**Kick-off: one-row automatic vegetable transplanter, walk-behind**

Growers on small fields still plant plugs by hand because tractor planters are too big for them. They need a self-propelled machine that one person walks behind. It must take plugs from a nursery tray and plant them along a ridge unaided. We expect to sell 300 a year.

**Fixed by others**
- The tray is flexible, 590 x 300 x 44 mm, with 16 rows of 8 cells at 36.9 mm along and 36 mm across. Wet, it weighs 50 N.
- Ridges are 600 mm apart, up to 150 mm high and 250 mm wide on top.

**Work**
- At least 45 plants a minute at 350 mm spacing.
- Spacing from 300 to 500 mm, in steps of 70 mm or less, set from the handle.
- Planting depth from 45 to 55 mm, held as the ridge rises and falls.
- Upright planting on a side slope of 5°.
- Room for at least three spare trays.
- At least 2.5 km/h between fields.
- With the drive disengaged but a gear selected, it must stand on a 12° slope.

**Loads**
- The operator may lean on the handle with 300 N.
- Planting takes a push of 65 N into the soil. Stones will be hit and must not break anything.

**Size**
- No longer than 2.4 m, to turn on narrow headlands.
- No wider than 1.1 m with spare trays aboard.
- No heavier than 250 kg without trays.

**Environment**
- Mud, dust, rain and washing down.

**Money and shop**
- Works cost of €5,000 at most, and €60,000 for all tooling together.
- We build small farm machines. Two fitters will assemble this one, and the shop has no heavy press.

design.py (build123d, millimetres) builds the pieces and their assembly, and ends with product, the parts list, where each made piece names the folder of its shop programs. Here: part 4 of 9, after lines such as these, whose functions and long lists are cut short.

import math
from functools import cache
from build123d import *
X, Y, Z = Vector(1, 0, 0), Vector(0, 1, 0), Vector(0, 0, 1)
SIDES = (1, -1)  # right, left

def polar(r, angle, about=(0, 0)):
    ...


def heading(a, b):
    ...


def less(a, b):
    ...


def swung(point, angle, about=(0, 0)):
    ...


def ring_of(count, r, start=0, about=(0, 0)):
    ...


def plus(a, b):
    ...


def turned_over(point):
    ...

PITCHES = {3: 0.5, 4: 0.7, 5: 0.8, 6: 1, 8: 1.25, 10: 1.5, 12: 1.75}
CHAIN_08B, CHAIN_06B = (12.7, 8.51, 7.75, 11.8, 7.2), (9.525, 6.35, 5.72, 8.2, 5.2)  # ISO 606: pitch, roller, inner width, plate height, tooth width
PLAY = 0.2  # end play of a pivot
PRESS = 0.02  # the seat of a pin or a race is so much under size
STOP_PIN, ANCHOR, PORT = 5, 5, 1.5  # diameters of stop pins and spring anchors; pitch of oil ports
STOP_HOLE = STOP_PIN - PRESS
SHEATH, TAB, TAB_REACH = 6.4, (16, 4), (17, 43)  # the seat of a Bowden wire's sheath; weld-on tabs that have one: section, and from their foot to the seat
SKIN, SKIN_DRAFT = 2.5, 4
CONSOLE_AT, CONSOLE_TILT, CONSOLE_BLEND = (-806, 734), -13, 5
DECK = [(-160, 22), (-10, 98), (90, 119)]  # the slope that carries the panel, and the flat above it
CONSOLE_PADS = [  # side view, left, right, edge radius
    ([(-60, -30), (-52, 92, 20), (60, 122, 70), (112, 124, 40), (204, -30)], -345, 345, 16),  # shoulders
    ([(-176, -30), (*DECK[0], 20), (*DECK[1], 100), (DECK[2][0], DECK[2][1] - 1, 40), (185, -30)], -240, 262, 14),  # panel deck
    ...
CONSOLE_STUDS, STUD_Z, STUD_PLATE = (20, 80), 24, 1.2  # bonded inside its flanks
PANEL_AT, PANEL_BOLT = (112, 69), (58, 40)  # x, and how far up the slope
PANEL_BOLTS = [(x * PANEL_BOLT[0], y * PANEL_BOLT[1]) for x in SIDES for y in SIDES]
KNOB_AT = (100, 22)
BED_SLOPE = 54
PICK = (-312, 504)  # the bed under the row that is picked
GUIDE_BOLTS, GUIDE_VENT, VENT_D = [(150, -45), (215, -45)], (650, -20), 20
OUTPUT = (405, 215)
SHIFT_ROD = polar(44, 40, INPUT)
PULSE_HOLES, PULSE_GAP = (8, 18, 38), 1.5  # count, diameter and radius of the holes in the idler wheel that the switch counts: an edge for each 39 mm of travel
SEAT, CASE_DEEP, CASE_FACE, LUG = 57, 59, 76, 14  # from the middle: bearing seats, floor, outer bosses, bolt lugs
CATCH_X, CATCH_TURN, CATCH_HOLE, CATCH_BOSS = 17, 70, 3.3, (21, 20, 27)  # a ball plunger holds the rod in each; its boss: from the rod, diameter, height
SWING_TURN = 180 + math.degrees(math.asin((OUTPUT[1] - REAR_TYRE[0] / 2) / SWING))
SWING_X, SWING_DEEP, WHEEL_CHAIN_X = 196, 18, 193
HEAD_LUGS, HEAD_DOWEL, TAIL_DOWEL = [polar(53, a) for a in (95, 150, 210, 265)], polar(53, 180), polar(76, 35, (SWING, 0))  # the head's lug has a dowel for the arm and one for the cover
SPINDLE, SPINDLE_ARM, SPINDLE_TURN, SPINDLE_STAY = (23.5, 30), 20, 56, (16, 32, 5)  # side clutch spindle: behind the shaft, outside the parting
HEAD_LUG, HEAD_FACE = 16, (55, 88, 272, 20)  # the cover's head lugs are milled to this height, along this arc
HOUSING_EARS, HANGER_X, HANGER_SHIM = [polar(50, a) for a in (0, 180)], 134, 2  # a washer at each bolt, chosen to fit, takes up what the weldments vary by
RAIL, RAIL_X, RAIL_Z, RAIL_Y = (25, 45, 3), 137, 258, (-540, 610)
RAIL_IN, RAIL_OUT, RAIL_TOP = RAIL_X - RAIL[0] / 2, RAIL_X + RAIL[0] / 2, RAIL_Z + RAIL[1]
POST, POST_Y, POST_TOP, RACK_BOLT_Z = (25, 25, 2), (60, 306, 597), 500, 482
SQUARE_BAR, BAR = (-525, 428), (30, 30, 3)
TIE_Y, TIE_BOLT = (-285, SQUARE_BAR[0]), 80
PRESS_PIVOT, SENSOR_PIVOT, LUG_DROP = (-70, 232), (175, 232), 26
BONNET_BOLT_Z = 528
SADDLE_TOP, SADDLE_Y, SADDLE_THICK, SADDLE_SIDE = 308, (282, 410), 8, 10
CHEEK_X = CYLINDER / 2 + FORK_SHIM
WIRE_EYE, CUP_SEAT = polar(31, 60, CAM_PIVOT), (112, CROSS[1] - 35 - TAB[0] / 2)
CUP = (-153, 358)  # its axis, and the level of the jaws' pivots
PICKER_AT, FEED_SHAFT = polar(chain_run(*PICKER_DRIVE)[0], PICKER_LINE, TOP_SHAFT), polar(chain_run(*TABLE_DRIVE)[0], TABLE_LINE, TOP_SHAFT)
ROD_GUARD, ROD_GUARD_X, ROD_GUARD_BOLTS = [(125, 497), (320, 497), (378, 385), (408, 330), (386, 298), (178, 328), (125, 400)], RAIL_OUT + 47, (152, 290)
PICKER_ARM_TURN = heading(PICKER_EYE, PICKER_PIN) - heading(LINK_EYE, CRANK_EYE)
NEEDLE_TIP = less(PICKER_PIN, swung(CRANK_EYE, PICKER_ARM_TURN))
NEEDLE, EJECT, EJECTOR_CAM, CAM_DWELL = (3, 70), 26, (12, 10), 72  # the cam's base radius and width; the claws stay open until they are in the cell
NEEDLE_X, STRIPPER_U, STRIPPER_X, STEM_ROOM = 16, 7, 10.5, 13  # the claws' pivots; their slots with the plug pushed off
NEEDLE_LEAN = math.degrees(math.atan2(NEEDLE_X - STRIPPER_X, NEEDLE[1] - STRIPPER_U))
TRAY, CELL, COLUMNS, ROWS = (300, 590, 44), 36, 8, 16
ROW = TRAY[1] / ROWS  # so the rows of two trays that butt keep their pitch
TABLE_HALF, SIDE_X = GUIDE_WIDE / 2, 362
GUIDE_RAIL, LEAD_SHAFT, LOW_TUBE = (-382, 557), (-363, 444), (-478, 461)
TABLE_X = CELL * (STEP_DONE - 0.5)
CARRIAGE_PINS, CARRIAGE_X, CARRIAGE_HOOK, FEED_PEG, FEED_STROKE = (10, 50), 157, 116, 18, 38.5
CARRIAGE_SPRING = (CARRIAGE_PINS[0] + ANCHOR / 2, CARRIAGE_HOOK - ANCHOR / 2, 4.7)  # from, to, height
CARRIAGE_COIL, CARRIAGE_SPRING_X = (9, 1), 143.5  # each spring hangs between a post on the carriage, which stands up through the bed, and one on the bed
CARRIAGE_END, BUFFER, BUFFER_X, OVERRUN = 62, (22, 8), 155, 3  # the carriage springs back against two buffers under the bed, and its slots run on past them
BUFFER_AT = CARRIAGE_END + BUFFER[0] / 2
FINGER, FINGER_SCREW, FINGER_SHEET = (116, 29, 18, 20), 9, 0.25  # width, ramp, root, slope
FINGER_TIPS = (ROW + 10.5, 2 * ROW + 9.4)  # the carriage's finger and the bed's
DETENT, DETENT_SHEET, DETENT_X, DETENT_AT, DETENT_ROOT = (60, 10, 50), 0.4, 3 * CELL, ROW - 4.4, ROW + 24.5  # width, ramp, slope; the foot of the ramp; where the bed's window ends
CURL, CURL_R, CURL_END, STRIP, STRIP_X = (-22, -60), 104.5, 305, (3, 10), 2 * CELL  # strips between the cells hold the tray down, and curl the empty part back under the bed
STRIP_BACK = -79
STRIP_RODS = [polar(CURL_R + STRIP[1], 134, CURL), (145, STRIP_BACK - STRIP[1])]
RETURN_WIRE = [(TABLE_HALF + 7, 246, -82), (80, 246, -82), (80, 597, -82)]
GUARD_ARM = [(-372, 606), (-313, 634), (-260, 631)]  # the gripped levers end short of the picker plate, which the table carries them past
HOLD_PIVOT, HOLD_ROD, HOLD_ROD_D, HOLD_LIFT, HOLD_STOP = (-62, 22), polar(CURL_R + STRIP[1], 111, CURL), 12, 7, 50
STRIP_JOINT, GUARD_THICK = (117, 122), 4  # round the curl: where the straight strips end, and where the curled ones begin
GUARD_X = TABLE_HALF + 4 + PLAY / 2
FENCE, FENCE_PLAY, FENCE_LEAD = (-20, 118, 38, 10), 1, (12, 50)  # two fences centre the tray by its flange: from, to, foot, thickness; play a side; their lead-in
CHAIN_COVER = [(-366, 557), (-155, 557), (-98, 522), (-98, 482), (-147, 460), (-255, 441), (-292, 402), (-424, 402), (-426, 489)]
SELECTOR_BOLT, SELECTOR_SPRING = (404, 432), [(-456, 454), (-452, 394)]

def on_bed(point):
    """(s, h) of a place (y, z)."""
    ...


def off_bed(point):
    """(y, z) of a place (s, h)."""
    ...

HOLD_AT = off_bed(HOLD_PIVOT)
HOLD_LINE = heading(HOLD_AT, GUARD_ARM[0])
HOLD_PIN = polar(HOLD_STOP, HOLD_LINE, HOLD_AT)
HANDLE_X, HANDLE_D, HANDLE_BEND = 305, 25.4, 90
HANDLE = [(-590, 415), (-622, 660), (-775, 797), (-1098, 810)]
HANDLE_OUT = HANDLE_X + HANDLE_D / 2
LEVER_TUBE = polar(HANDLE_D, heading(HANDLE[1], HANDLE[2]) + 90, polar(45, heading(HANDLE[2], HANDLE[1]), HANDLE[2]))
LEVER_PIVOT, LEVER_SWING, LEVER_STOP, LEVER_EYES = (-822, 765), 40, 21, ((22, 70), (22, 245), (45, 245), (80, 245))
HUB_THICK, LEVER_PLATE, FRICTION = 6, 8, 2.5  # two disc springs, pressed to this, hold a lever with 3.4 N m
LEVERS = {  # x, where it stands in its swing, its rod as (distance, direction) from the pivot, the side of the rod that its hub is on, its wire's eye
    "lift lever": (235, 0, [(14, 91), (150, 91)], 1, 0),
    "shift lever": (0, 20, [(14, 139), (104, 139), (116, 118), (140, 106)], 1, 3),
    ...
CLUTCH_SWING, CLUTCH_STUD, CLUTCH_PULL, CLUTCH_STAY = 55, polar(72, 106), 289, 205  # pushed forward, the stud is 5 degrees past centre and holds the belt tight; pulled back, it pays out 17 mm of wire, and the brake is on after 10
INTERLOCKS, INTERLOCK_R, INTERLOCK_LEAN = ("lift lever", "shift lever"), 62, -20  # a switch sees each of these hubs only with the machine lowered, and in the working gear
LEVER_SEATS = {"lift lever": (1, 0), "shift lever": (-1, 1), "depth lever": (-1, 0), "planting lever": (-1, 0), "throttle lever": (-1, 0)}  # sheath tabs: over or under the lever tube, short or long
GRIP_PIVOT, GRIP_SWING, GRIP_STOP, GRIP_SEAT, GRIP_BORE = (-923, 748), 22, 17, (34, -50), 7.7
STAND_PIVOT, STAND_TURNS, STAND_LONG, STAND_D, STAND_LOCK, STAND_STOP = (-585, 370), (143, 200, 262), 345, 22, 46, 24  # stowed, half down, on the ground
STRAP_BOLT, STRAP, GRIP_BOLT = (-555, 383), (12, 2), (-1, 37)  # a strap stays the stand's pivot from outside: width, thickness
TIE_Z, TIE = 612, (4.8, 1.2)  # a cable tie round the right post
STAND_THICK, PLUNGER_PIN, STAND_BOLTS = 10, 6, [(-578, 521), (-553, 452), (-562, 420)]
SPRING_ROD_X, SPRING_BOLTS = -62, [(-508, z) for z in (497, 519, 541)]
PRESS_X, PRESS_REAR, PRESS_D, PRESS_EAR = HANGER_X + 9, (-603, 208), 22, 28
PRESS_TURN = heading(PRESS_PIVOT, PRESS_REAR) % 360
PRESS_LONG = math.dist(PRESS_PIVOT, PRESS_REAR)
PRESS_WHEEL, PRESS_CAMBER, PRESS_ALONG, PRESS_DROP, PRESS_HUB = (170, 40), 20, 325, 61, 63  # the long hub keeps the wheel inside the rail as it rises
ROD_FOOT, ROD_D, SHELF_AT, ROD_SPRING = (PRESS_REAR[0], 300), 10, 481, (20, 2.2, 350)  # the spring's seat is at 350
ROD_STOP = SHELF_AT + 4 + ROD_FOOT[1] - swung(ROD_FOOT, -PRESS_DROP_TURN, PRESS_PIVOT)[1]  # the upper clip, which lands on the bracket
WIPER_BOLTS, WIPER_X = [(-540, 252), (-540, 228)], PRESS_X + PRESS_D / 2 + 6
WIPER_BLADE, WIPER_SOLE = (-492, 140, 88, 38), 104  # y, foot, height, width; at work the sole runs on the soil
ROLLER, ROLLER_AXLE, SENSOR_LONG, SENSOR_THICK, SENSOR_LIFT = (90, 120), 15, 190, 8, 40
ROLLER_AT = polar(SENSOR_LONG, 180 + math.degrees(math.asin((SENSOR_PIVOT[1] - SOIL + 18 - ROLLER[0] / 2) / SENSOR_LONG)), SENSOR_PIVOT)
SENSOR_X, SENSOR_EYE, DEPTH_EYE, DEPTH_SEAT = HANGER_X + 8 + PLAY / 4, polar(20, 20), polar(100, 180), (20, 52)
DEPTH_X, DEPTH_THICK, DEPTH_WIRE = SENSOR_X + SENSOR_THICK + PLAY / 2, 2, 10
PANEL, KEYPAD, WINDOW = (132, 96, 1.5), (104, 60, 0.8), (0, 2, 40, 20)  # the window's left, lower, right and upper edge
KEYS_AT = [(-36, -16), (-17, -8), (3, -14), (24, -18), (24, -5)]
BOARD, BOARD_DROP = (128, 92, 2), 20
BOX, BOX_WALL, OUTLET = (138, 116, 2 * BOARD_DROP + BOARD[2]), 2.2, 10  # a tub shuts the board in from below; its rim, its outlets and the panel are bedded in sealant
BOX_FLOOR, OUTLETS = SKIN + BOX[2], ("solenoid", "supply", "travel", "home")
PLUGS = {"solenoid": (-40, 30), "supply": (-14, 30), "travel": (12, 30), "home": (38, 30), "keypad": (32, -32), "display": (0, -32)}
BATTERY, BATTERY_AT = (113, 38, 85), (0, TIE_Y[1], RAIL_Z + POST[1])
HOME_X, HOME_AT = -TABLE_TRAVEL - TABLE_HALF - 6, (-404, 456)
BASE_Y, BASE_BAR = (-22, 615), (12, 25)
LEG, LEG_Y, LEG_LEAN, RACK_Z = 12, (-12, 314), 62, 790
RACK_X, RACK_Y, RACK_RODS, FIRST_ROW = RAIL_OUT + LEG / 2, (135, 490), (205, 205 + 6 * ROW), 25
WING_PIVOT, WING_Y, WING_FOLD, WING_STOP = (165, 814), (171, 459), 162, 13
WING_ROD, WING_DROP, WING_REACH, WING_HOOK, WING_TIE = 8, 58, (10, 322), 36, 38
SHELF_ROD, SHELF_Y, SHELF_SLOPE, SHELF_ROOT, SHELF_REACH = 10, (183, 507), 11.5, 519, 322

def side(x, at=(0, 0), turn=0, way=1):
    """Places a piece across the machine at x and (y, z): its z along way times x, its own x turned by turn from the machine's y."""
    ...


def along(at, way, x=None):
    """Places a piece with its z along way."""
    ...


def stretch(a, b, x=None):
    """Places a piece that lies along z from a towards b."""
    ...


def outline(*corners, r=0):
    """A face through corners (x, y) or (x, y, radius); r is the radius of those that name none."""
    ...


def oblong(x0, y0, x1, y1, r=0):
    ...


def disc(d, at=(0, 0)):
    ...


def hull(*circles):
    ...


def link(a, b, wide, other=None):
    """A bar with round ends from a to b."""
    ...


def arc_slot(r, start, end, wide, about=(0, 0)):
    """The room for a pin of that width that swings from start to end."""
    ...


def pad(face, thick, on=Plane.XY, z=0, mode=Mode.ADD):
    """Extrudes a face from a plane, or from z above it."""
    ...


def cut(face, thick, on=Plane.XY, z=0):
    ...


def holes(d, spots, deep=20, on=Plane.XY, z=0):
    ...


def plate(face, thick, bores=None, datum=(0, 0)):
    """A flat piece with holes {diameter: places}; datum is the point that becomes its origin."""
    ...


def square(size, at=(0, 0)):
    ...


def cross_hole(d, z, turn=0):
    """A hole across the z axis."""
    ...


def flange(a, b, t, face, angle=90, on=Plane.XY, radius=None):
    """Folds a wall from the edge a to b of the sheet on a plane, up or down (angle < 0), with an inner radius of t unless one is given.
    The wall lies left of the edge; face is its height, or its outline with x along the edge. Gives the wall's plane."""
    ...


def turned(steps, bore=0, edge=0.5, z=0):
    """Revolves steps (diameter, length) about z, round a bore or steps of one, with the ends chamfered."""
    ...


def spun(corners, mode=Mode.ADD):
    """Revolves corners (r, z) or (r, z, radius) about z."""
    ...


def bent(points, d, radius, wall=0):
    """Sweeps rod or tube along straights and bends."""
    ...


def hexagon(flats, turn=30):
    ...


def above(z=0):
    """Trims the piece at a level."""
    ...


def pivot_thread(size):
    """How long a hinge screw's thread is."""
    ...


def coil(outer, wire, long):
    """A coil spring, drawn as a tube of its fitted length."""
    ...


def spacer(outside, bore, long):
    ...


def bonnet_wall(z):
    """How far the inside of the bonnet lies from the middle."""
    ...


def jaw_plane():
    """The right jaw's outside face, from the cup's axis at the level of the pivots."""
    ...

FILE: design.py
@cache
def make_table_side():
    s, h = STRIP_RODS[0]
    corners = (-56, -112, 10), (4, -112, 10), (165, -102, 20), (232, -66, 12), (232, -24, 12), (136, 50, 10), (36, 54, 30), (-30, 54, 10), (-50, 36, 8), (s - 7, h + 9, 7), (s - 7, h - 10, 10), (-56, -20, 20)
    with BuildPart() as cheek:
        face = outline(*corners) - link(on_bed(FEED_SHAFT), on_bed(LEAD_SHAFT), 52)
        latches = [on_bed(swung(GUARD_ARM[0], -lift, HOLD_AT)) for lift in (0, HOLD_LIFT)]
        plate(face, 4, {30.3: [on_bed(GUIDE_RAIL)], 6.6: GUIDE_BOLTS, 6: [HOLD_PIVOT], PLUNGER_PIN + 0.2: latches, STOP_HOLE: [on_bed(HOLD_PIN)]})
    return cheek.part


@cache
def make_rail_boss():
    with BuildPart() as boss:
        turned([(30, 24)], 24)
    return boss.part

def make_bed():
    half, wide = TABLE_HALF, FINGER[0] / 2 + 2
    pawl = FINGER_TIPS[1] + finger_run()
    with BuildPart() as bed:
        face = outline((-half, -45), (half, -45), (half, 120), (half - 19, 120), (half - 19, 152), (19 - half, 152), (19 - half, 120), (-half, 120))
        runs = (CARRIAGE_X, CARRIAGE_PINS[1], 8.3), (CARRIAGE_SPRING_X, CARRIAGE_PINS[0], ANCHOR + 2)
        slots = [link((s * x, CARRIAGE_PINS[0] - FEED_STROKE - 1), (s * x, end + OVERRUN), width) for s in SIDES for x, end, width in runs]
        windows = [Pos(s * DETENT_X, 0) * oblong(-DETENT[0] / 2 - 1, DETENT_AT - 12, DETENT[0] / 2 + 1, DETENT_ROOT, 1) for s in SIDES]
        screws = (CELL, pawl + FINGER_SCREW), (CARRIAGE_SPRING_X, CARRIAGE_HOOK), *detent_screws(DETENT_X)
        plate(face - oblong(-wide, 4, wide, pawl + 2, 2) - slots - windows, 3, {3: [(s * x, y) for s in SIDES for x, y in screws], 6.6: [(s * BUFFER_X, BUFFER_AT) for s in SIDES]})
    return bed.part


def make_nut_bar():
    with BuildPart() as bar:
        plate(oblong(-TABLE_HALF, -25, TABLE_HALF, 25), 6, {6.6: [(TABLE_X, s * 18) for s in SIDES]})
    return bar.part


@cache
def make_strip_rod():
    with BuildPart() as rod:
        pad(disc(8), 2 * TABLE_HALF)
    return rod.part


@cache
def curl_corner(r, start, end):
    """The corner that an arc of the curl rounds off."""
    return *polar(r / math.cos(math.radians(end - start) / 2), (start + end) / 2, CURL), r


@cache
def make_tray_strip():
    def edge(out):
        r, back, start = CURL_R + out, STRIP_BACK - out, STRIP_JOINT[1]
        end = polar(r, CURL_END, CURL)
        knee = (end[0] + (back - end[1]) / math.tan(math.radians(CURL_END - 270)), back)
        return [polar(r, start, CURL), curl_corner(r, start, 180), curl_corner(r, 180, CURL_END), (*knee, 60 - out), (238, back)]
    lead_in = outline(*[polar(CURL_R + out, STRIP_JOINT[1] + turn, CURL) for out, turn in ((-2, -1), (6, -1), (-2, 7))])
    with BuildPart() as strip:
        plate(outline(*edge(0), *edge(STRIP[1])[::-1]) - lead_in - [disc(8.2, p) for p in STRIP_RODS], STRIP[0])
    return strip.part


@cache
def make_hold_strip():
    def edge(out):
        r = CURL_R + out
        return [(118, CURL[1] + r + 6), (100, CURL[1] + r, 30), curl_corner(r, 90, STRIP_JOINT[0]), polar(r, STRIP_JOINT[0], CURL)]
    with BuildPart() as strip:
        plate(outline(*edge(0), *edge(STRIP[1])[::-1]) - disc(HOLD_ROD_D + 0.2, HOLD_ROD), STRIP[0])
    return strip.part


@cache
def make_hold_rod():
    with BuildPart() as rod:
        pad(disc(HOLD_ROD_D), 2 * (GUARD_X + GUARD_THICK))
    return rod.part


@cache
def make_tray_fence():
    """Its back, which is welded to the table's side, lies on x = 0."""
    (start, end, _, thick), (off, run), wide = FENCE, FENCE_LEAD, TABLE_HALF - TRAY[0] / 2 - FENCE_PLAY
    with BuildPart() as fence:
        plate(outline((0, start), (wide, start, 3), (wide, end - run, 60), (wide - off, end, 2), (0, end)), thick)
    return fence.part


@cache
def make_leaf_guard():
    with BuildPart() as arm:
        rod = off_bed(HOLD_ROD)
        face = link(*GUARD_ARM[:2], 30, 18) + Pos(*GUARD_ARM[1]) * Rot(0, 0, heading(*GUARD_ARM[1:])) * oblong(0, -8, math.dist(*GUARD_ARM[1:]) + 36, 8)
        face += link(HOLD_AT, GUARD_ARM[0], 24, 28) + link(HOLD_AT, rod, 23, 21)
        slot = arc_slot(HOLD_STOP, HOLD_LINE, HOLD_LINE + HOLD_LIFT, STOP_PIN + 0.3, HOLD_AT)
        plate(face - slot, GUARD_THICK, {10: [HOLD_AT], HOLD_ROD_D + 0.2: [rod], 12: GUARD_ARM[:1]}, GUARD_ARM[0])
    return arm.part


@cache
def make_guard_grip():
    with BuildPart() as grip:
        pad(oblong(-4.5, -10.5, 4.5, 10.5, 3), 58, z=-16)
        cut(oblong(-1.92, -7.8, 1.92, 7.8), 52, z=-16)
    return grip.part


def return_line():
    return RETURN_WIRE + [(-x, s, h) for x, s, h in RETURN_WIRE[::-1]]


def make_return_wire():
    with BuildPart() as wire:
        bent(return_line(), 5, 12)
    return wire.part


@cache
def make_wire_tab():
    end = RETURN_WIRE[0][1:]
    with BuildPart() as tab:
        plate(link(*GUIDE_BOLTS, 18) + link(GUIDE_BOLTS[1], end, 18, 14), 3, {6.6: GUIDE_BOLTS, 5.3: [end]})
    return tab.part


def finger_run():
    """How far a finger's root begins behind its tip."""
    return (FINGER[1] + 3 * math.tan(math.radians(FINGER[3] / 2))) * math.cos(math.radians(FINGER[3])) + 3 * math.tan(math.radians(FINGER[3] / 2))


@cache
def make_feed_finger():
    wide, ramp, root, slope = FINGER
    with BuildPart() as finger:
        plate(oblong(-wide / 2, 0, wide / 2, root), FINGER_SHEET, {3.4: [(s * CELL, FINGER_SCREW) for s in SIDES]})
        flange((wide / 2, 0), (-wide / 2, 0), FINGER_SHEET, ramp, slope, radius=3)
    return finger.part


def detent_screws(x):
    return [(x, DETENT_ROOT + s) for s in (5, 12)]


@cache
def make_tray_detent():
    wide, ramp, slope = DETENT
    with BuildPart() as leaf:
        plate(oblong(-wide / 2, DETENT_AT, wide / 2, DETENT_ROOT + 17), DETENT_SHEET, {3.4: detent_screws(0)})
        flange((wide / 2, DETENT_AT), (-wide / 2, DETENT_AT), DETENT_SHEET, ramp, slope, radius=1.6)
    return leaf.part


def make_carriage():
    root, wing = FINGER_TIPS[0] + finger_run(), CARRIAGE_X + 8
    bar, tongue = DETENT_AT - 14, FINGER[0] / 2  # its bar passes below the detents, and its tongue clears the edges of the window in the bed
    half = [(wing, CARRIAGE_PINS[0] - 10, 4), (wing, CARRIAGE_END, 4), (wing - 18, CARRIAGE_END, 4), (wing - 18, bar, 4), (tongue, bar, 8), (tongue, root + FINGER[2], 6)]
    screws = (CELL, root + FINGER_SCREW), (CARRIAGE_SPRING_X, CARRIAGE_PINS[0])
    with BuildPart() as carriage:
        face = outline(*half, *[(-x, *rest) for x, *rest in half[::-1]])
        plate(face, 6, {6: [(s * CARRIAGE_X, y) for s in SIDES for y in CARRIAGE_PINS], 3: [(s * x, y) for s in SIDES for x, y in screws], 12 - PRESS: [(0, FEED_PEG)]})
    return carriage.part


@cache
def make_carriage_spring():
    with BuildPart() as spring:
        coil(*CARRIAGE_COIL, CARRIAGE_SPRING[1] - CARRIAGE_SPRING[0])
    return spring.part


@cache
def make_feed_buffer():
    with BuildPart() as buffer:
        turned([BUFFER], 6)
    return buffer.part


def cell_places(first=0):
    return [((i - (COLUMNS - 1) / 2) * CELL, k * ROW) for i in range(COLUMNS) for k in range(first, ROWS)]


def frustum(foot, top, z0, z1):
    return Solid.make_loft([(Pos(0, 0, z) * square(size)).outer_wire() for size, z in ((foot, z0), (top, z1))], True)


@cache
def make_tray():
    wide, long, high = TRAY
    rim = ROW / 2
    with BuildPart() as tray:
        pad(oblong(-wide / 2, -rim, wide / 2, long - rim, 6), 1.5, z=high - 1.5)
        add([Pos(*p) * frustum(16, 33, 0, high - 1) for p in cell_places()])
        add([Pos(*p) * frustum(14.4, 31.6, 1, high) for p in cell_places()], mode=Mode.SUBTRACT)
    return tray.part


@cache
def make_seedlings(first):
    """Young maize in a tray, from that row on: the soil's crust and two leaves a plant."""
    spots, leaves = cell_places(first), []
    for k, spot in enumerate(spots):
        for j in range(2):
            turn, high = (137 * k + 170 * j) % 360, (70 + (53 * k + 31 * j) % 55) * (1 - 0.13 * first * k / len(spots))
            blade = outline((5, 0), (9, 0), (13, 0.6 * high), (17, high), (5, 0.6 * high))
            leaves.append(Pos(*spot) * Rot(0, 0, turn) * Solid.extrude(Plane.XZ * blade, Y * 1.2))
    with BuildPart() as plants:
        pad(oblong(spots[0][0] - 16, spots[0][1] - 16, spots[-1][0] + 16, spots[-1][1] + 16), 1)
        add(leaves)
    return plants.part


def handle_line():
    return [(HANDLE_X, *p) for p in HANDLE] + [(-HANDLE_X, *p) for p in HANDLE[::-1]]


def make_handle():
    with BuildPart() as tube:
        bent(handle_line(), HANDLE_D, HANDLE_BEND, 2)
    return tube.part


@cache
def make_handle_bracket():
    with BuildPart() as bracket:
        face = outline((-600, 422, 4), (-616, 576, 4), (-591, 582, 4), (-565, 536), (-545, 470, 20), (-502, 450, 6), (-502, 405, 4), (-574, 405, 4))
        plate(face - square(BAR[0] + 0.4, SQUARE_BAR), STAND_THICK, {8: STAND_BOLTS}, SQUARE_BAR)
    return bracket.part


def make_lever_tube():
    with BuildPart() as tube:
        pad(disc(HANDLE_D) - disc(HANDLE_D - 4), 800, z=-400)
        for way in SIDES:
            cut(disc(80), 100, Plane(Pos(0, 0, way * lever_tube_half()) * Rot(90 - 90 * way - way * SKIN_DRAFT, 0, 0)))
    return tube.part


def lever_tube_half():
    z = swung(less(LEVER_TUBE, CONSOLE_AT), -CONSOLE_TILT)[1]
    return CONSOLE_PADS[0][2] - SKIN - z * math.tan(math.radians(SKIN_DRAFT)) - (4 + STUD_PLATE) / math.cos(math.radians(SKIN_DRAFT))


@cache
def make_console_tab():
    span = CONSOLE_STUDS[1] - CONSOLE_STUDS[0]
    with BuildPart() as tab:  # the console's studs drop into its slots
        slots = [link((s * span / 2, 0), polar(30, 90 - CONSOLE_TILT, (s * span / 2, 0)), 5.6) for s in SIDES]
        plate(oblong(-span / 2 - 14, -18, span / 2 + 12, 14, 5) - slots, 4)
    return tab.part


@cache
def make_console_stud():
    with BuildPart() as stud:
        turned([(5, 12), (23, STUD_PLATE)], edge=0.3, z=-12 - STUD_PLATE)
    return stud.part


@cache
def make_lever_plate():
    with BuildPart() as bracket:
        face = link(LEVER_PIVOT, LEVER_TUBE, 26, 22) + disc(14, polar(LEVER_STOP, 0, LEVER_PIVOT)) - disc(HANDLE_D + 0.2, LEVER_TUBE)
        plate(face, LEVER_PLATE, {8: [LEVER_PIVOT], STOP_HOLE: [polar(LEVER_STOP, 0, LEVER_PIVOT)]}, LEVER_PIVOT)
    return bracket.part


@cache
def make_lever_hub():
    eyes = [polar(*eye) for eye in LEVER_EYES]
    with BuildPart() as hub:
        plate(disc(62) + link((0, 0), eyes[-1], 26, 16) - arc_slot(LEVER_STOP, -LEVER_SWING, 0, STOP_PIN + 0.3), HUB_THICK, {10.2: [(0, 0)], 6.4: eyes})
    return hub.part


def make_clutch_hub():
    with BuildPart() as hub:
        plate(disc(62) + link((0, 0), CLUTCH_STUD, 44, 20) - arc_slot(LEVER_STOP, -CLUTCH_SWING, 0, STOP_PIN + 0.3), HUB_THICK, {10.2: [(0, 0)], 6: [CLUTCH_STUD]})
    return hub.part


def make_wire_stay():
    """Holds the end of the clutch wire's sheath; y runs along the wire from the lever's stud, z from the wire towards the lever tube."""
    t, (on, off) = 8, swung(less(LEVER_TUBE, plus(LEVER_PIVOT, CLUTCH_STUD)), -CLUTCH_PULL)
    level, r = Plane.XY.offset(off - HANDLE_D / 2 - t), 1.5 * t
    with BuildPart() as stay:
        pad(oblong(-12, on - 12, 12, CLUTCH_STAY - r), t, level)
        wall = flange((-12, CLUTCH_STAY - r), (12, CLUTCH_STAY - r), t, level.origin.Z - r + 11, -90, level, r)
        holes(6.4, [(12, level.origin.Z - r)], t, wall)
    return stay.part


def lever_line(name):
    return [(*polar(*p), 0) for p in LEVERS[name][2]]


def lever_rod(name):
    with BuildPart() as rod:
        bent(lever_line(name), 8, 16)
    return rod.part


@cache
def make_straight_rod():
    with BuildPart() as rod:
        pad(disc(8), math.dist(*lever_line("lift lever")))
    return rod.part


def make_short_rod():
    with BuildPart() as rod:
        pad(disc(8), math.dist(*lever_line("planting lever")))
    return rod.part


def make_shift_lever():
    return lever_rod("shift lever")


def make_depth_lever():
    return lever_rod("depth lever")


def make_throttle_lever():
    return lever_rod("throttle lever")


@cache
def make_grip(foot, top, long, seat):
    """A push-on grip; the rod ends at its origin."""
    with BuildPart() as grip:
        spun([(GRIP_BORE / 2, -seat), (foot / 2, -seat, 1), (top / 2, long - seat, 4), (0, long - seat), (0, 0), (GRIP_BORE / 2, 0)])
    return grip.part


def make_shift_knob():
    with BuildPart() as knob:
        spun([(GRIP_BORE / 2, -24), (8, -24, 1), (10, -2, 40), (18, 20, 14), (12, 34, 12), (0, 34), (0, 0), (GRIP_BORE / 2, 0)])
    return knob.part


@cache
def make_grip_bracket():
    with BuildPart() as bracket:
        plate(outline((-14, 60, 4), (-14, -14, 10), (22, -62, 4), (42, -62, 4), (42, -30, 20), (32, 10, 10), (16, 60, 4)), 8, {8: [(0, 0)], 6: [GRIP_BOLT], STOP_HOLE: [(GRIP_STOP, 0)]})
    return bracket.part


@cache
def make_grip_lever():
    corners = (28, 16, 8), (-62, 18, 50), (-140, -14, 12), (-144, -36, 6), (-130, -38, 6), (-126, -24, 6), (-62, 1, 50), (-12, -10, 14), (-8, -58, 8), (8, -58, 8), (28, -6, 12)
    with BuildPart() as lever:
        plate(outline(*corners) - arc_slot(GRIP_STOP, 0, GRIP_SWING, STOP_PIN + 0.3), 6, {10.2: [(0, 0)], 6.4: [(0, -50)]})
    return lever.part


def make_thumb_lever():
    with BuildPart() as lever:  # works the roll spool; drawn as one piece
        pad(disc(31), 12, z=-6)
        pad(disc(31), 16, Plane.XZ, -30)
        pad(disc(20), 5, Plane.XZ, -35)
        pad(disc(13, (10, 22)), 44, z=-50)
        pad(link((0, 10), (22, 36), 16, 12), 8, Plane.XZ, -28)
        holes(HANDLE_D, [(0, 0)], 120, z=-60)
    return lever.part


def make_hook():
    with BuildPart() as hook:
        bent(hook_line(), 8, 14)
    return hook.part


def hook_line():
    return [(0, 40, 0), (0, -14, 0), (-30, -14, 0), (-30, 42, 0)]


def make_rope_bracket():
    with BuildPart() as bracket:
        plate(outline((-34, -40, 3), (-14, -40, 3), (18, -10, 14), (14, 18, 14), (-18, 16, 14)), 4, {12: [(0, 0)]})
    return bracket.part


def make_starter_grip():
    with BuildPart() as grip:
        turned([(11.98, 8), (26, 4), (15, 22)], z=-8)
        pad(outline((-37, 0, 6), (37, 0, 6), (34, 18, 6), (-34, 18, 6)), 16, Plane.YZ.shift_origin((0, 0, 22)), -8)
        holes(4, [(0, 0)], 20, z=-8)
    return grip.part


@cache
def make_stand_plate():
    corners = (-609, 529, 5), (-585, 541, 5), (-560, 524, 8), (-543, 470, 30), (-543, 405), (-535, 325, 8), (-566, 316, 4)
    with BuildPart() as stand_plate:
        face = outline(*corners, STAND_PIVOT, (-625, 404), (-607, 441, 20)) + (disc(2 * STAND_LOCK + 14, STAND_PIVOT) & oblong(-700, 300, -560, 420))
        notches = [link(polar(STAND_LOCK, a, STAND_PIVOT), polar(STAND_LOCK + 20, a, STAND_PIVOT), PLUNGER_PIN + 0.4) for a in STAND_TURNS]
        plate(face - notches - arc_slot(STAND_STOP, STAND_TURNS[0], STAND_TURNS[-1], STOP_PIN + 0.3, STAND_PIVOT), 5, {12: [STAND_PIVOT], 9: STAND_BOLTS, 6: [STRAP_BOLT]}, STAND_PIVOT)
    return stand_plate.part


@cache
def make_stand_strap():
    with BuildPart() as strap:
        plate(link(STAND_PIVOT, STRAP_BOLT, STRAP[0]) + disc(22, STAND_PIVOT) + disc(14, STRAP_BOLT), STRAP[1], {12.3: [STAND_PIVOT], 6.6: [STRAP_BOLT]}, STAND_PIVOT)
    return strap.part


@cache
def make_cable_tie():
    wide, thick = TIE
    with BuildPart() as tie:
        pad(disc(HANDLE_D + 2 * thick) + square(6, (-HANDLE_D / 2 - 2, 0)) - disc(HANDLE_D), wide)
    return tie.part


def stand_line():
    x = HANDLE_OUT - STAND_D / 2
    return [(62, 0, x), (STAND_LONG, 0, x), (STAND_LONG, 0, -x), (62, 0, -x)]


def make_stand():
    with BuildPart() as tube:
        bent(stand_line(), STAND_D, 45, 2)
    return tube.part


def tube_plug(d):
    turned([(d - 3.5, 10)])
    holes(d - 9, [(0, 0)], 8, z=2)


@cache
def make_handle_plug():
    with BuildPart() as plug:
        tube_plug(HANDLE_D)
    return plug.part


@cache
def make_stand_plug():
    with BuildPart() as plug:
        tube_plug(STAND_D)
    return plug.part


@cache
def make_stand_ear():
    with BuildPart() as ear:
        plate(outline((-14, -14, 12), (100, -14, 4), (100, 14, 4), (-14, 14, 12)), STAND_THICK, {8: [(0, 0)], 12: [(STAND_LOCK, 0)], STOP_HOLE: [(STAND_STOP, 0)]})
    return ear.part


def make_plunger_body():
    with BuildPart() as body:
        pad(hexagon(14), 20)
        pad(disc(12), STAND_THICK, z=-STAND_THICK)
        holes(PLUNGER_PIN + 0.1, [(0, 0)], 20 + STAND_THICK, z=-STAND_THICK)
    return body.part


def make_plunger_pin():
    with BuildPart() as pin:
        turned([(PLUNGER_PIN, 25.5 + STAND_THICK), (22, 12)], edge=0.8, z=-5.5 - STAND_THICK)
    return pin.part


def make_spring_post():
    foot = SQUARE_BAR[1] + BAR[1] / 2
    with BuildPart() as post:
        plate(outline((-537, foot), (-513, foot), (-496, foot + 30, 10), (-496, 553, 6), (-522, 553, 6), (-537, foot + 40, 10)), 6, {6: SPRING_BOLTS}, SPRING_BOLTS[0])
    return post.part


def press_line():
    return [(PRESS_EAR, 0, PRESS_X), (PRESS_LONG, 0, PRESS_X), (PRESS_LONG, 0, -PRESS_X), (PRESS_EAR, 0, -PRESS_X)]


def make_press_frame():
    with BuildPart() as tube:
        bent(press_line(), PRESS_D, 45, 2)
    return tube.part


@cache
def make_press_ear():
    with BuildPart() as ear:
        plate(outline((-14, -14, 12), (PRESS_EAR, -14), (PRESS_EAR, 14), (-14, 14, 12)), 6, {12: [(0, 0)]})
    return ear.part


@cache
def make_wheel_carrier():
    top = PRESS_DROP - PRESS_D / 2
    with BuildPart() as carrier:
        plate(outline((-34, top), (-18, -18, 14), (18, -18, 14), (34, top)), 10, {8: [(0, 0)]})
    return carrier.part


@cache
def make_press_wheel():
    r, half, middle = PRESS_WHEEL[0] / 2, PRESS_WHEEL[1] / 2, PRESS_HUB - PRESS_WHEEL[1] / 2
    with BuildPart() as wheel:
        side_view = [(6.03, half), (16, half), (20, 6), (r - 24, 6), (r - 20, half), (r, half, 10)]
        spun([(x, middle - z, *e) for x, z, *e in side_view[2:]] + [(x, middle + z, *e) for x, z, *e in side_view[::-1]] + [(6.03, 0), (16, 0)])
    return wheel.part


def make_rod_lug():
    with BuildPart() as lug:
        plate(link(PRESS_REAR, ROD_FOOT, 40, 24) - link(PRESS_REAR, plus(PRESS_REAR, (0, -40)), PRESS_D + 0.2), 8, {8: [ROD_FOOT]}, PRESS_REAR)
    return lug.part


def make_rod_eye():
    with BuildPart() as eye:
        plate(outline((-11, -11, 9), (11, -11, 9), (11, 18, 3), (-11, 18, 3)), 10, {10: [(0, 0)]})
    return eye.part


def make_spring_rod():
    foot = ROD_FOOT[1] + 18
    with BuildPart() as rod:
        pad(disc(ROD_D), round(ROD_STOP) + 10 - foot)
        for z in (ROD_SPRING[2] - 3, ROD_SPRING[2] - 15, ROD_STOP):
            cross_hole(2.2, z - foot)
    return rod.part


def make_rod_spring():
    with BuildPart() as spring:
        coil(*ROD_SPRING[:2], SHELF_AT - ROD_SPRING[2])
    return spring.part


def make_spring_bracket():
    t, low = 3, SHELF_AT + 6
    with BuildPart() as bracket:
        plate(outline((-620, low), (-496, low, 3), (-496, 553, 5), (-600, 543, 10), (-620, 520, 10)), t, {6.6: SPRING_BOLTS}, SPRING_BOLTS[0])
        wall = flange(less((-575, low), SPRING_BOLTS[0]), less((-620, low), SPRING_BOLTS[0]), t, 30, -90)
        cut(link((-575 - ROD_FOOT[0] - 1, 14), (-575 - ROD_FOOT[0] + 1, 14), ROD_D + 0.6), t, wall)
    return bracket.part


@cache
def make_wiper_lug():
    with BuildPart() as lug:
        plate(oblong(-552, 200, -528, 264, 6), 6, {6: WIPER_BOLTS}, WIPER_BOLTS[0])
    return lug.part


@cache
def make_wiper():
    corners = (-578, 276, 8), (-548, 274, 8), (-486, 230), (-486, 136, 6), (-356, 136, 4), (-356, 124, 4), (-396, WIPER_SOLE, 60), (-506, WIPER_SOLE, 14), (-540, 160, 20), (-562, 225, 20)
    with BuildPart() as wiper:  # its skid and its blade level the soil beside the press wheel
        plate(outline(*corners) - link((-528, 190), (-508, 142), 8), 3, {6.6: WIPER_BOLTS}, WIPER_BOLTS[0])
    return wiper.part


@cache
def make_wiper_blade():
    high, wide = WIPER_BLADE[2:]
    with BuildPart() as blade:
        plate(outline((0, -high / 2), (wide, 14 - high / 2, 6), (wide, high / 2 - 14, 6), (0, high / 2)), 3)
    return blade.part


def make_sensor_arm():
    roller = less(ROLLER_AT, SENSOR_PIVOT)
    with BuildPart() as arm:
        face = link((0, 0), roller, 34, 30) + hull((0, 0, 17), (0, -19, 10), (*polar(19, 270 + SENSOR_LIFT), 10), (*SENSOR_EYE, 8))
        plate(face - arc_slot(19, 271, 269 + SENSOR_LIFT, STOP_PIN + 1), SENSOR_THICK, {10: [(0, 0)], ROLLER_AXLE + 0.2: [roller], 6: [SENSOR_EYE]})
    return arm.part


def make_depth_arm():
    t, (y, z) = DEPTH_THICK, DEPTH_SEAT
    with BuildPart() as arm:
        plate(link((0, 0), DEPTH_EYE, 24, 16) + outline((-12, 0), (2, 0), (2, 24, 6), (y + 9, 32, 6), (y + 9, z - t), (-12, z - t)), t, {10.2: [(0, 0)], SHEATH: [DEPTH_EYE]})
        wall = flange((y - 9, z - t), (y + 9, z - t), t, 15)
        holes(SHEATH, [(9, DEPTH_WIRE - 2 * t)], t, wall)
    return arm.part


def make_roller_axle():
    with BuildPart() as axle:
        pad(disc(ROLLER_AXLE), HANGER_X + 8 + SENSOR_THICK + ROLLER[1] / 2 + 14)
    return axle.part


def make_roller():
    with BuildPart() as roller:
        turned([ROLLER], ROLLER_AXLE + 0.2, edge=2, z=-ROLLER[1] / 2)
    return roller.part


def make_panel():
    with BuildPart() as panel:
        plate(oblong(-PANEL[0] / 2, -PANEL[1] / 2, PANEL[0] / 2, PANEL[1] / 2, 5) - oblong(*WINDOW, 1) - link((-30, 22), (-14, 22), 3), PANEL[2], {4.5: PANEL_BOLTS})
    return panel.part


def make_keypad():
    with BuildPart() as keypad:
        pad(oblong(-KEYPAD[0] / 2, -KEYPAD[1] / 2, KEYPAD[0] / 2, KEYPAD[1] / 2, 5) - oblong(*WINDOW, 1), KEYPAD[2])
        pad(oblong(-KEYPAD[0] / 2, -KEYPAD[1] / 2, KEYPAD[0] / 2, KEYPAD[1] / 2, 5) - oblong(3 - KEYPAD[0] / 2, 3 - KEYPAD[1] / 2, KEYPAD[0] / 2 - 3, KEYPAD[1] / 2 - 3, 2), 1.5, z=KEYPAD[2])  # bezel
        for x, y in KEYS_AT:
            pad(oblong(x - 6.5, y - 4.5, x + 6.5, y + 4.5, 2.5), 0.7, z=KEYPAD[2])
    return keypad.part


def make_display():
    x0, y0, x1, y1 = WINDOW
    with BuildPart() as display:
        pad(oblong(x0 - 4, y0 - 4, x1 + 4, y1 + 4), 5, z=-5)
        pad(oblong(x0 + 0.3, y0 + 0.3, x1 - 0.3, y1 - 0.3, 1), PANEL[2] + KEYPAD[2])
    return display.part


def make_board():
    with BuildPart() as board:
        plate(oblong(-BOARD[0] / 2, -BOARD[1] / 2, BOARD[0] / 2, BOARD[1] / 2, 3), BOARD[2], {4.3: PANEL_BOLTS})
    return board.part


@cache
def make_board_spacer():
    with BuildPart() as tube:
        spacer(8, 4.3, BOARD_DROP)
    return tube.part


def box_body(grow=0):
    """The room in the tub, open towards -z."""
    w, d, deep = BOX[0] / 2 + 2 + grow, BOX[1] / 2 + grow, BOX[2] + grow
    block = Solid.extrude_taper(Pos(0, 0, -10) * oblong(-w, -d, w, d, 8 + grow), Z * (deep + 10), 3)
    return block.fillet(3 + grow, block.faces().sort_by(Axis.Z)[-1].edges())


def make_board_box():
    with BuildPart() as tub:
        add(box_body(BOX_WALL))
        add(box_body(), mode=Mode.SUBTRACT)
        above(0.4)  # the bed of sealant
        holes(4.5, PANEL_BOLTS, 10, z=BOX[2] - 5)
        holes(OUTLET, [turned_over(PLUGS[name]) for name in OUTLETS], 10, z=BOX[2] - 5)
    return tub.part


def make_stop_switch():
    with BuildPart() as switch:
        turned([(19, 20), (22, 14), (34, 4)], z=-34)
        holes(12.1, [(0, 0)], 16, z=-12)
    return switch.part


def make_stop_knob():
    with BuildPart() as knob:
        spun([(0, -9), (6, -9), (6, 7), (21, 7, 1), (20, 20, 3), (0, 21.5)])
        holes(5, ring_of(12, 21.8), 16, z=6)
    return knob.part


def make_switch_nut():
    with BuildPart() as nut:
        pad(hexagon(27) - disc(22), 5)
    return nut.part


def make_battery():
    long, wide, high = BATTERY
    with BuildPart() as battery:
        pad(oblong(-long / 2, -wide / 2, long / 2, wide / 2, 2), high)
        for x in (26, 44):  # terminals
            pad(oblong(x - 3, -wide / 2 - 6, x + 3, -wide / 2), 5, z=high - 12)
    return battery.part


def make_battery_tray():
    t, half = 2, BATTERY[1] / 2
    with BuildPart() as tray:
        plate(oblong(-TIE_BOLT - 12, -half, TIE_BOLT + 12, half), t, {6.6: [(s * TIE_BOLT, 0) for s in SIDES]})
        for way in SIDES:
            flange((-way * 50, way * half), (way * 50, way * half), t, 14)
    return tray.part


def make_battery_strap():
    t, half = 2, BATTERY[0] / 2
    with BuildPart() as strap:
        pad(oblong(-half, -12, half, 12), t, z=BATTERY[2])
        for way in SIDES:
            leg = flange((way * half, way * 12), (way * half, -way * 12), t, BATTERY[2] - 3 * t, -90, Plane.XY.offset(BATTERY[2]))
            flange((0, BATTERY[2] - 3 * t), (24, BATTERY[2] - 3 * t), t, TIE_BOLT + 12 - half - 3 * t, 90, leg)
        holes(6.6, [(s * TIE_BOLT, 0) for s in SIDES], t)
    return strap.part


def make_switch_lug():
    with BuildPart() as lug:
        plate(link(LOW_TUBE, HOME_AT, 32, 21), 6, {22.3: [LOW_TUBE], 12: [HOME_AT]}, LOW_TUBE)
    return lug.part


def loom_ring_line():
    return [(2, -36, 0), (2, -12, 0), (27, -12, 0), (27, 38, 0), (-2, 38, 0)]


@cache
def make_loom_ring():
    with BuildPart() as ring:
        bent(loom_ring_line(), 4, 6)
    return ring.part


@cache
def make_base_bar():
    with BuildPart() as bar:
        pad(oblong(-BASE_BAR[0] / 2, -BASE_BAR[1] / 2, BASE_BAR[0] / 2, BASE_BAR[1] / 2), BASE_Y[1] - BASE_Y[0])
        for y in POST_Y[::2]:
            cross_hole(9, y - BASE_Y[0])
        for y in ROD_GUARD_BOLTS:
            cross_hole(6, y - BASE_Y[0])
    return bar.part


def rack_rod(long):
    with BuildPart() as rod:
        pad(disc(LEG), long)
    return rod.part


@cache
def make_rack_leg():
    return rack_rod(360)


@cache
def make_rack_rail():
    return rack_rod(RACK_Y[1] - RACK_Y[0])


@cache
def make_rack_rod():
    return rack_rod(2 * RAIL_OUT)


@cache
def make_wing_lug():
    rail = (RACK_X - WING_PIVOT[0], RACK_Z - WING_PIVOT[1])
    with BuildPart() as lug:
        plate(link(rail, (0, 0), 22, 20) + link((0, 0), (WING_STOP, 0), 20, 15), 6, {LEG + 0.3: [rail], 6: [(0, 0)], STOP_HOLE: [(WING_STOP, 0)]})
    return lug.part


@cache
def make_wing_plate():
    foot = WING_ROD / 2 - WING_DROP
    with BuildPart() as hinge_plate:
        plate(disc(39) + outline((0, 0), (10, -28), (10, foot), (26, foot), (18, 0)) - arc_slot(WING_STOP, -WING_FOLD, 0, STOP_PIN + 0.3), 3, {8.2: [(0, 0)]})
    return hinge_plate.part


def wing_line():
    half = (WING_Y[1] - WING_Y[0]) / 2
    arm = [(WING_REACH[0], half, 0), (WING_REACH[1], half, 0), (WING_REACH[1], half, WING_HOOK)]
    return arm + [(x, -y, z) for x, y, z in arm[::-1]]


@cache
def make_wing_rod():
    with BuildPart() as rod:
        bent(wing_line(), WING_ROD, 13)
    return rod.part


@cache
def make_wing_deck():
    t, (x0, x1), half = 1, (56, 280), 270
    windows = [oblong(x, y, x + 48, y + 108, 8) for x in (70, 144, 218) for y in (-252, -122, 14, 144)]
    with BuildPart() as deck_plate:
        pad(outline((x0, -half), (x0 + 60, -half - 22, 30), (x1 - 60, -half - 22, 30), (x1, -half), (x1, half), (x1 - 60, half + 22, 30), (x0 + 60, half + 22, 30), (x0, half)) - windows, t)
    return deck_plate.part


def shelf_line():
    half, (x, z) = (SHELF_Y[1] - SHELF_Y[0]) / 2, polar(SHELF_REACH, -SHELF_SLOPE)
    hook = polar(WING_HOOK, 90 - SHELF_SLOPE, (x, z))
    arm = [(0, half, RACK_BOLT_Z - 10 - SHELF_ROOT), (0, half, 0), (x, half, z), (hook[0], half, hook[1])]
    return arm + [(x, -y, z) for x, y, z in arm[::-1]]


@cache
def make_shelf_rod():
    with BuildPart() as rod:
        bent(shelf_line(), SHELF_ROD, 15)
    return rod.part


def console_place():
    return Pos(0, *CONSOLE_AT) * Rot(CONSOLE_TILT, 0, 0)


def console_wall(way):
    """The inside of the console's flank, at the level of its studs."""
    lean = math.radians(SKIN_DRAFT)
    return along((way * (CONSOLE_PADS[0][2] - SKIN - STUD_Z * math.tan(lean)), 0, STUD_Z), (way * math.cos(lean), 0, math.sin(lean)), way * Y)


def deck():
    slope = heading(*DECK[:2])
    return Plane(Pos(PANEL_AT[0], *polar(PANEL_AT[1], slope, DECK[0])) * Rot(slope, 0, 0))


def knob_seat():
    (y0, z0, _), (y1, z1, _) = CONSOLE_PADS[0][0][1:3]
    return Plane(Pos(*KNOB_AT, z0 + (z1 - z0) * (KNOB_AT[1] - y0) / (y1 - y0)) * Rot(heading((y0, z0), (y1, z1)), 0, 0))


def bonnet_screw_place(way, y):
    lean = math.radians(SKIN_DRAFT)
    return along((way * bonnet_wall(BONNET_BOLT_Z), y, BONNET_BOLT_Z), (way * math.cos(lean), 0, math.sin(lean))) * Pos(0, 0, SKIN)

def spindle_place(way):
    return side(way * (SWING_X + SPINDLE[1]), OUTPUT, SWING_TURN) * Pos(SPINDLE[0], 0, 0) * along((0, 0, 0), -Y, Z)


def spindle_stay_place(way):
    """Under the uppermost screw of a swing case's head."""
    return side(way * (SWING_X + HEAD_LUG), swung(plus(OUTPUT, HEAD_LUGS[-1]), SWING_TURN, OUTPUT), 0, way)


def jaw_place(way):
    return Pos(0, *CUP) * Rot(0, 0, 90 - 90 * way) * jaw_plane().location


def on_arm(x, u, v=0):
    return x, *plus(NEEDLE_TIP, swung((u, v), PICKER_ARM_TURN))


def across_arm(u, v=0):
    """Places a piece across the needles."""
    return stretch(on_arm(0, u, v), on_arm(0, u + 1, v), X)


def claw_place(way):
    """At a claw's pivot, in the middle of its thickness, with z along v."""
    return across_arm(NEEDLE[1]) * Pos(way * NEEDLE_X, 0, 0) * Rot(90, 0, -way * NEEDLE_LEAN)


def sprocket_place(x, at, turn, way=1):
    """For a sprocket whose chain runs at x, with its hub to the right (1) or left (-1)."""
    return side(x - way * CHAIN_06B[4] / 2, at, turn, way)


def chained_to(follows, drive, chain, *sprockets):
    return {"follows": follows, "drive": drive, "between": list(sprockets), "belt": chain}


def table(x=0, s=0, h=0):
    """On the table, with x to the machine's right; what is placed there has its own y up the bed."""
    return Pos(TABLE_X + x, *PICK) * Rot(0, 0, 180) * Rot(BED_SLOPE, 0, 0) * Pos(0, s, h)


def table_flank(way, x, thick):
    return table(x + thick if way > 0 else -x) * Plane.YZ.location


def selector_place(out):
    """On the back of the chain cover."""
    back = heading(*CHAIN_COVER[7:])
    foot = polar((SELECTOR_BOLT[1] - CHAIN_COVER[7][1]) / math.sin(math.radians(back)), back, CHAIN_COVER[7])
    return along((SELECTOR_BOLT[0], *polar(3 + out, back + 90, foot)), (0, *polar(1, back + 90)), X)


def lever_place(name, out=0):
    return side(LEVERS[name][0] + out, LEVER_PIVOT)


def hub_place(name, out=0):
    """At the left face of a lever's hub, which lies beside its rod."""
    return lever_place(name, LEVERS[name][3] * (4 + HUB_THICK / 2) - HUB_THICK / 2 + out)


def interlock_place(name, out):
    """On the lever's pivot, with x towards its hub's arm as it is drawn."""
    return hub_place(name, out) * Rot(0, 0, LEVER_EYES[-1][1] + LEVERS[name][1])


def lever_tab_place(name):
    up = LEVER_SEATS[name][0]
    return along((hub_place(name, HUB_THICK + 2.6).position.X, LEVER_TUBE[0] - TAB[1] / 2, LEVER_TUBE[1] + up * HANDLE_D / 2), Y, -up * X)


def cup_tab_place():
    return along((-CHEEK_X, *CUP_SEAT), Y, -Z)


def tab_places():
    """The short sheath tabs: on the frame for the idler, the shift rod and the depth arm, on the saddle for the trip lever, then at the levers and the grips."""
    post = POST_Y[2] - POST[1] / 2
    frame = along((TAB[0] / 2 - RAIL_X - 4, post, 472), Z, -X), along((RAIL_OUT - TAB[1], post, SHIFT_ROD[1]), X, Z), along((RAIL_OUT - 11, SENSOR_PIVOT[0] + DEPTH_EYE[0] + TAB[0] / 2, RAIL_TOP), Z, -Y)
    trip = along((-CASE_FACE - 2 - TAB[0] / 2, SADDLE_Y[0] + 24, SADDLE_TOP), -Y, X)
    grips = [along((s * HANDLE_OUT, *plus(GRIP_PIVOT, GRIP_SEAT)), Y, -s * Z) for s in SIDES]
    return [*frame, trip, *[lever_tab_place(name) for name, (_, long) in LEVER_SEATS.items() if not long], *grips]


def seat(place, long=0, way=1):
    """Where a wire runs through a sheath tab, and which way."""
    return (place * Pos(0, TAB_REACH[long], TAB[1] / 2)).position, Plane(place).z_dir * way


def clutch_wire(run):
    return (hub_place("clutch lever", HUB_THICK + 9) * Pos(*polar(run, CLUTCH_PULL, CLUTCH_STUD))).position


def rod_place(name):
    return stretch(*[(lever_place(name) * Pos(p)).position for p in lever_line(name)])


def grip_place(name):
    before, end = [(lever_place(name) * Pos(p)).position for p in lever_line(name)[-2:]]
    return along(end, end - before)


def on_post(z, x=HANDLE_X):
    """On the right post's axis, with z up the post and y forward."""
    rise = heading(*HANDLE[:2])
    return along((x, *polar((z - HANDLE[0][1]) / math.sin(math.radians(rise)), rise, HANDLE[0])), (0, *polar(1, rise)), X)


def plunger_place():
    return side(HANDLE_OUT, polar(STAND_LOCK, STAND_TURNS[0], STAND_PIVOT), 0, -1)


def latch_place(out=0):
    """On the right gripped lever, with z outward."""
    return side(TABLE_X + GUARD_X + GUARD_THICK + out, GUARD_ARM[0])


def catch_place(r):
    """So far out from the shift rod's axis, with z along the ball plunger."""
    return along((CATCH_X, *polar(r, CATCH_TURN, SHIFT_ROD)), outward(CATCH_TURN))


def press_wheel_place(way):
    """On the wheel's axis at the inside of its carrier, with z towards the wheel."""
    y, z = polar(PRESS_ALONG, PRESS_TURN, PRESS_PIVOT)
    return Pos(way * PRESS_X, y, z) * Rot(PRESS_TURN - 180, 0, 0) * Rot(0, way * PRESS_CAMBER, 0) * along((-way * 5, 0, -PRESS_DROP), -way * X, -way * Y)


def on_deck(x=0, y=0, z=0):
    return console_place() * deck().location * Pos(x, y, z)


def on_knob(z=0):
    return console_place() * knob_seat().location * Pos(0, 0, z)


def board_plug(name):
    """A socket under the board, and the way its lead leaves."""
    return on_deck(*PLUGS[name], -SKIN - BOARD_DROP - BOARD[2] - 6).position, -Plane(on_deck()).z_dir


def under_board(start, name):
    """The way from under the panel, round the board's rear edge to a socket."""
    frame, x, edge = Plane(on_deck()), PLUGS[name][0], -BOARD[1] / 2
    stops = (start, (0, 0, -1)), ((x, -20, -15), (0, -1, 0)), ((x, edge + 4, -15), (0, -1, 0)), ((x, edge - 6, -30), (0, 0, -1)), ((x, edge + 4, -44), (0, 1, 0))
    return [(on_deck(*at).position, frame.from_local_coords(way) - frame.origin) for at, way in stops] + [(board_plug(name)[0], frame.z_dir)]


def outlet(name, off=0):
    """The way from a socket under the board out through its grommet."""
    start, down = board_plug(name)
    return [(start + X * off + down * run, down) for run in (0, BOX[2] - BOARD_DROP + 2)]


def interlock_tail(name):
    return (interlock_place(name, -PULSE_GAP - 40) * Pos(INTERLOCK_R, 0, 0)).position


def facing(way, x, y, z):
    """A place whose x points away from the middle."""
    return Pos(way * x, y, z) * Rot(0, 0, 90 - 90 * way)


def wing_place(way):
    """At the hinge, midway along it; the right wing is folded over."""
    return facing(way, WING_PIVOT[0], sum(WING_Y) / 2, WING_PIVOT[1]) * Rot(0, -WING_FOLD * (way > 0), 0)


def wing_hinge(way, end):
    """On the face of a lug, with z away from the rack's middle, or towards it at the other end."""
    return facing(way, WING_PIVOT[0], sum(WING_Y) / 2, WING_PIVOT[1]) * Pos(0, end * (WING_Y[1] - WING_Y[0]) / 2 + 1.6, 0) * Plane.XZ.location


def tray_on(place, x, z):
    return place * Pos(x, -(ROWS - 1) * ROW / 2, z)


def shelf_place(way):
    return facing(way, RAIL_OUT + BASE_BAR[0] + SHELF_ROD / 2, sum(SHELF_Y) / 2, SHELF_ROOT)


def spare_trays():
    """The lower left one lies further forward, clear of its wheel at full roll."""
    shelves = [tray_on(Pos(0, CELL * (s < 0), 0) * shelf_place(s) * Rot(0, SHELF_SLOPE, 0), SHELF_REACH - 147.4, SHELF_ROD / 2) for s in SIDES]
    return [*shelves, tray_on(wing_place(-1), WING_REACH[1] - 146, WING_ROD / 2 + 1 - WING_DROP), Pos(0, FIRST_ROW, RACK_Z + LEG / 2)]


def made(folder, material, finish, **words):
    return {"folder": folder, "material": material, "finish": finish, **words}


def sold(name, material, finish, grams, *threads, **words):
    return {"bought": name, "material": material, "finish": finish, "grams": round(grams, 1), **({"threads": list(threads)} if threads else {}), **words}


def thread(male, d, start, end, pitch=None):
    return {"male": male, "d": d, "pitch": pitch or PITCHES[d], "from": list(start), "to": list(end)}


def pivot_sold(d, long, size=8, play=PLAY):
    name = f"hinge screw, shoulder {d} x {long + play:g}, thread M{size} x {pivot_thread(size)} with a locking patch"
    return sold(name, "steel, class 12.9", "zinc steel", d * d * (long + 2 * d) / 160, thread(True, size, (0, 0, 0), (0, 0, -pivot_thread(size))))


def stop_pin_sold(long):
    return sold(f"hardened parallel pin ISO 8734 {STOP_PIN} m6 x {long}", "hardened steel", "steel", long / 6.5)


def anchor_sold(high=8):
    return sold(f"spring anchor post M3, 5 x {high}, with a locking patch", "stainless steel", "stainless steel", 1, thread(True, 3, (0, 0, 0), (0, 0, -3)))


def disc_spring_sold(rise):
    return sold("disc spring DIN 2093 A 20 x 10.2 x 1.1, 1.55 high when free", "spring steel", "blackened steel", 2)


def oil_plug_sold(d, kind=""):
    return sold(f"{kind}screw plug DIN 908 M{d} x {PORT}, with its copper ring", "steel", "zinc steel", d * d / 10, thread(True, d, (0, 0, 0), (0, 0, -10.5), PORT))


def banjo_sold():
    return sold(f"banjo hose fitting M12 x {PORT}, with hollow bolt and copper rings", "steel", "zinc steel", 55, thread(True, 12, (0, 0, 0), (0, 0, -11), PORT))


def bush_sold(d, long, collar=0):
    return sold(f"sintered bronze bush {d} x {d + 4} x {long + collar}" + ", flanged" * bool(collar), "sintered bronze", "bronze", (d + 2) * (long + 2 * collar) / 23)


def seal_sold(d, outside):
    return sold(f"shaft seal {d} x {outside} x 7, DIN 3760 A", "rubber NBR", "black rubber", outside / 5)
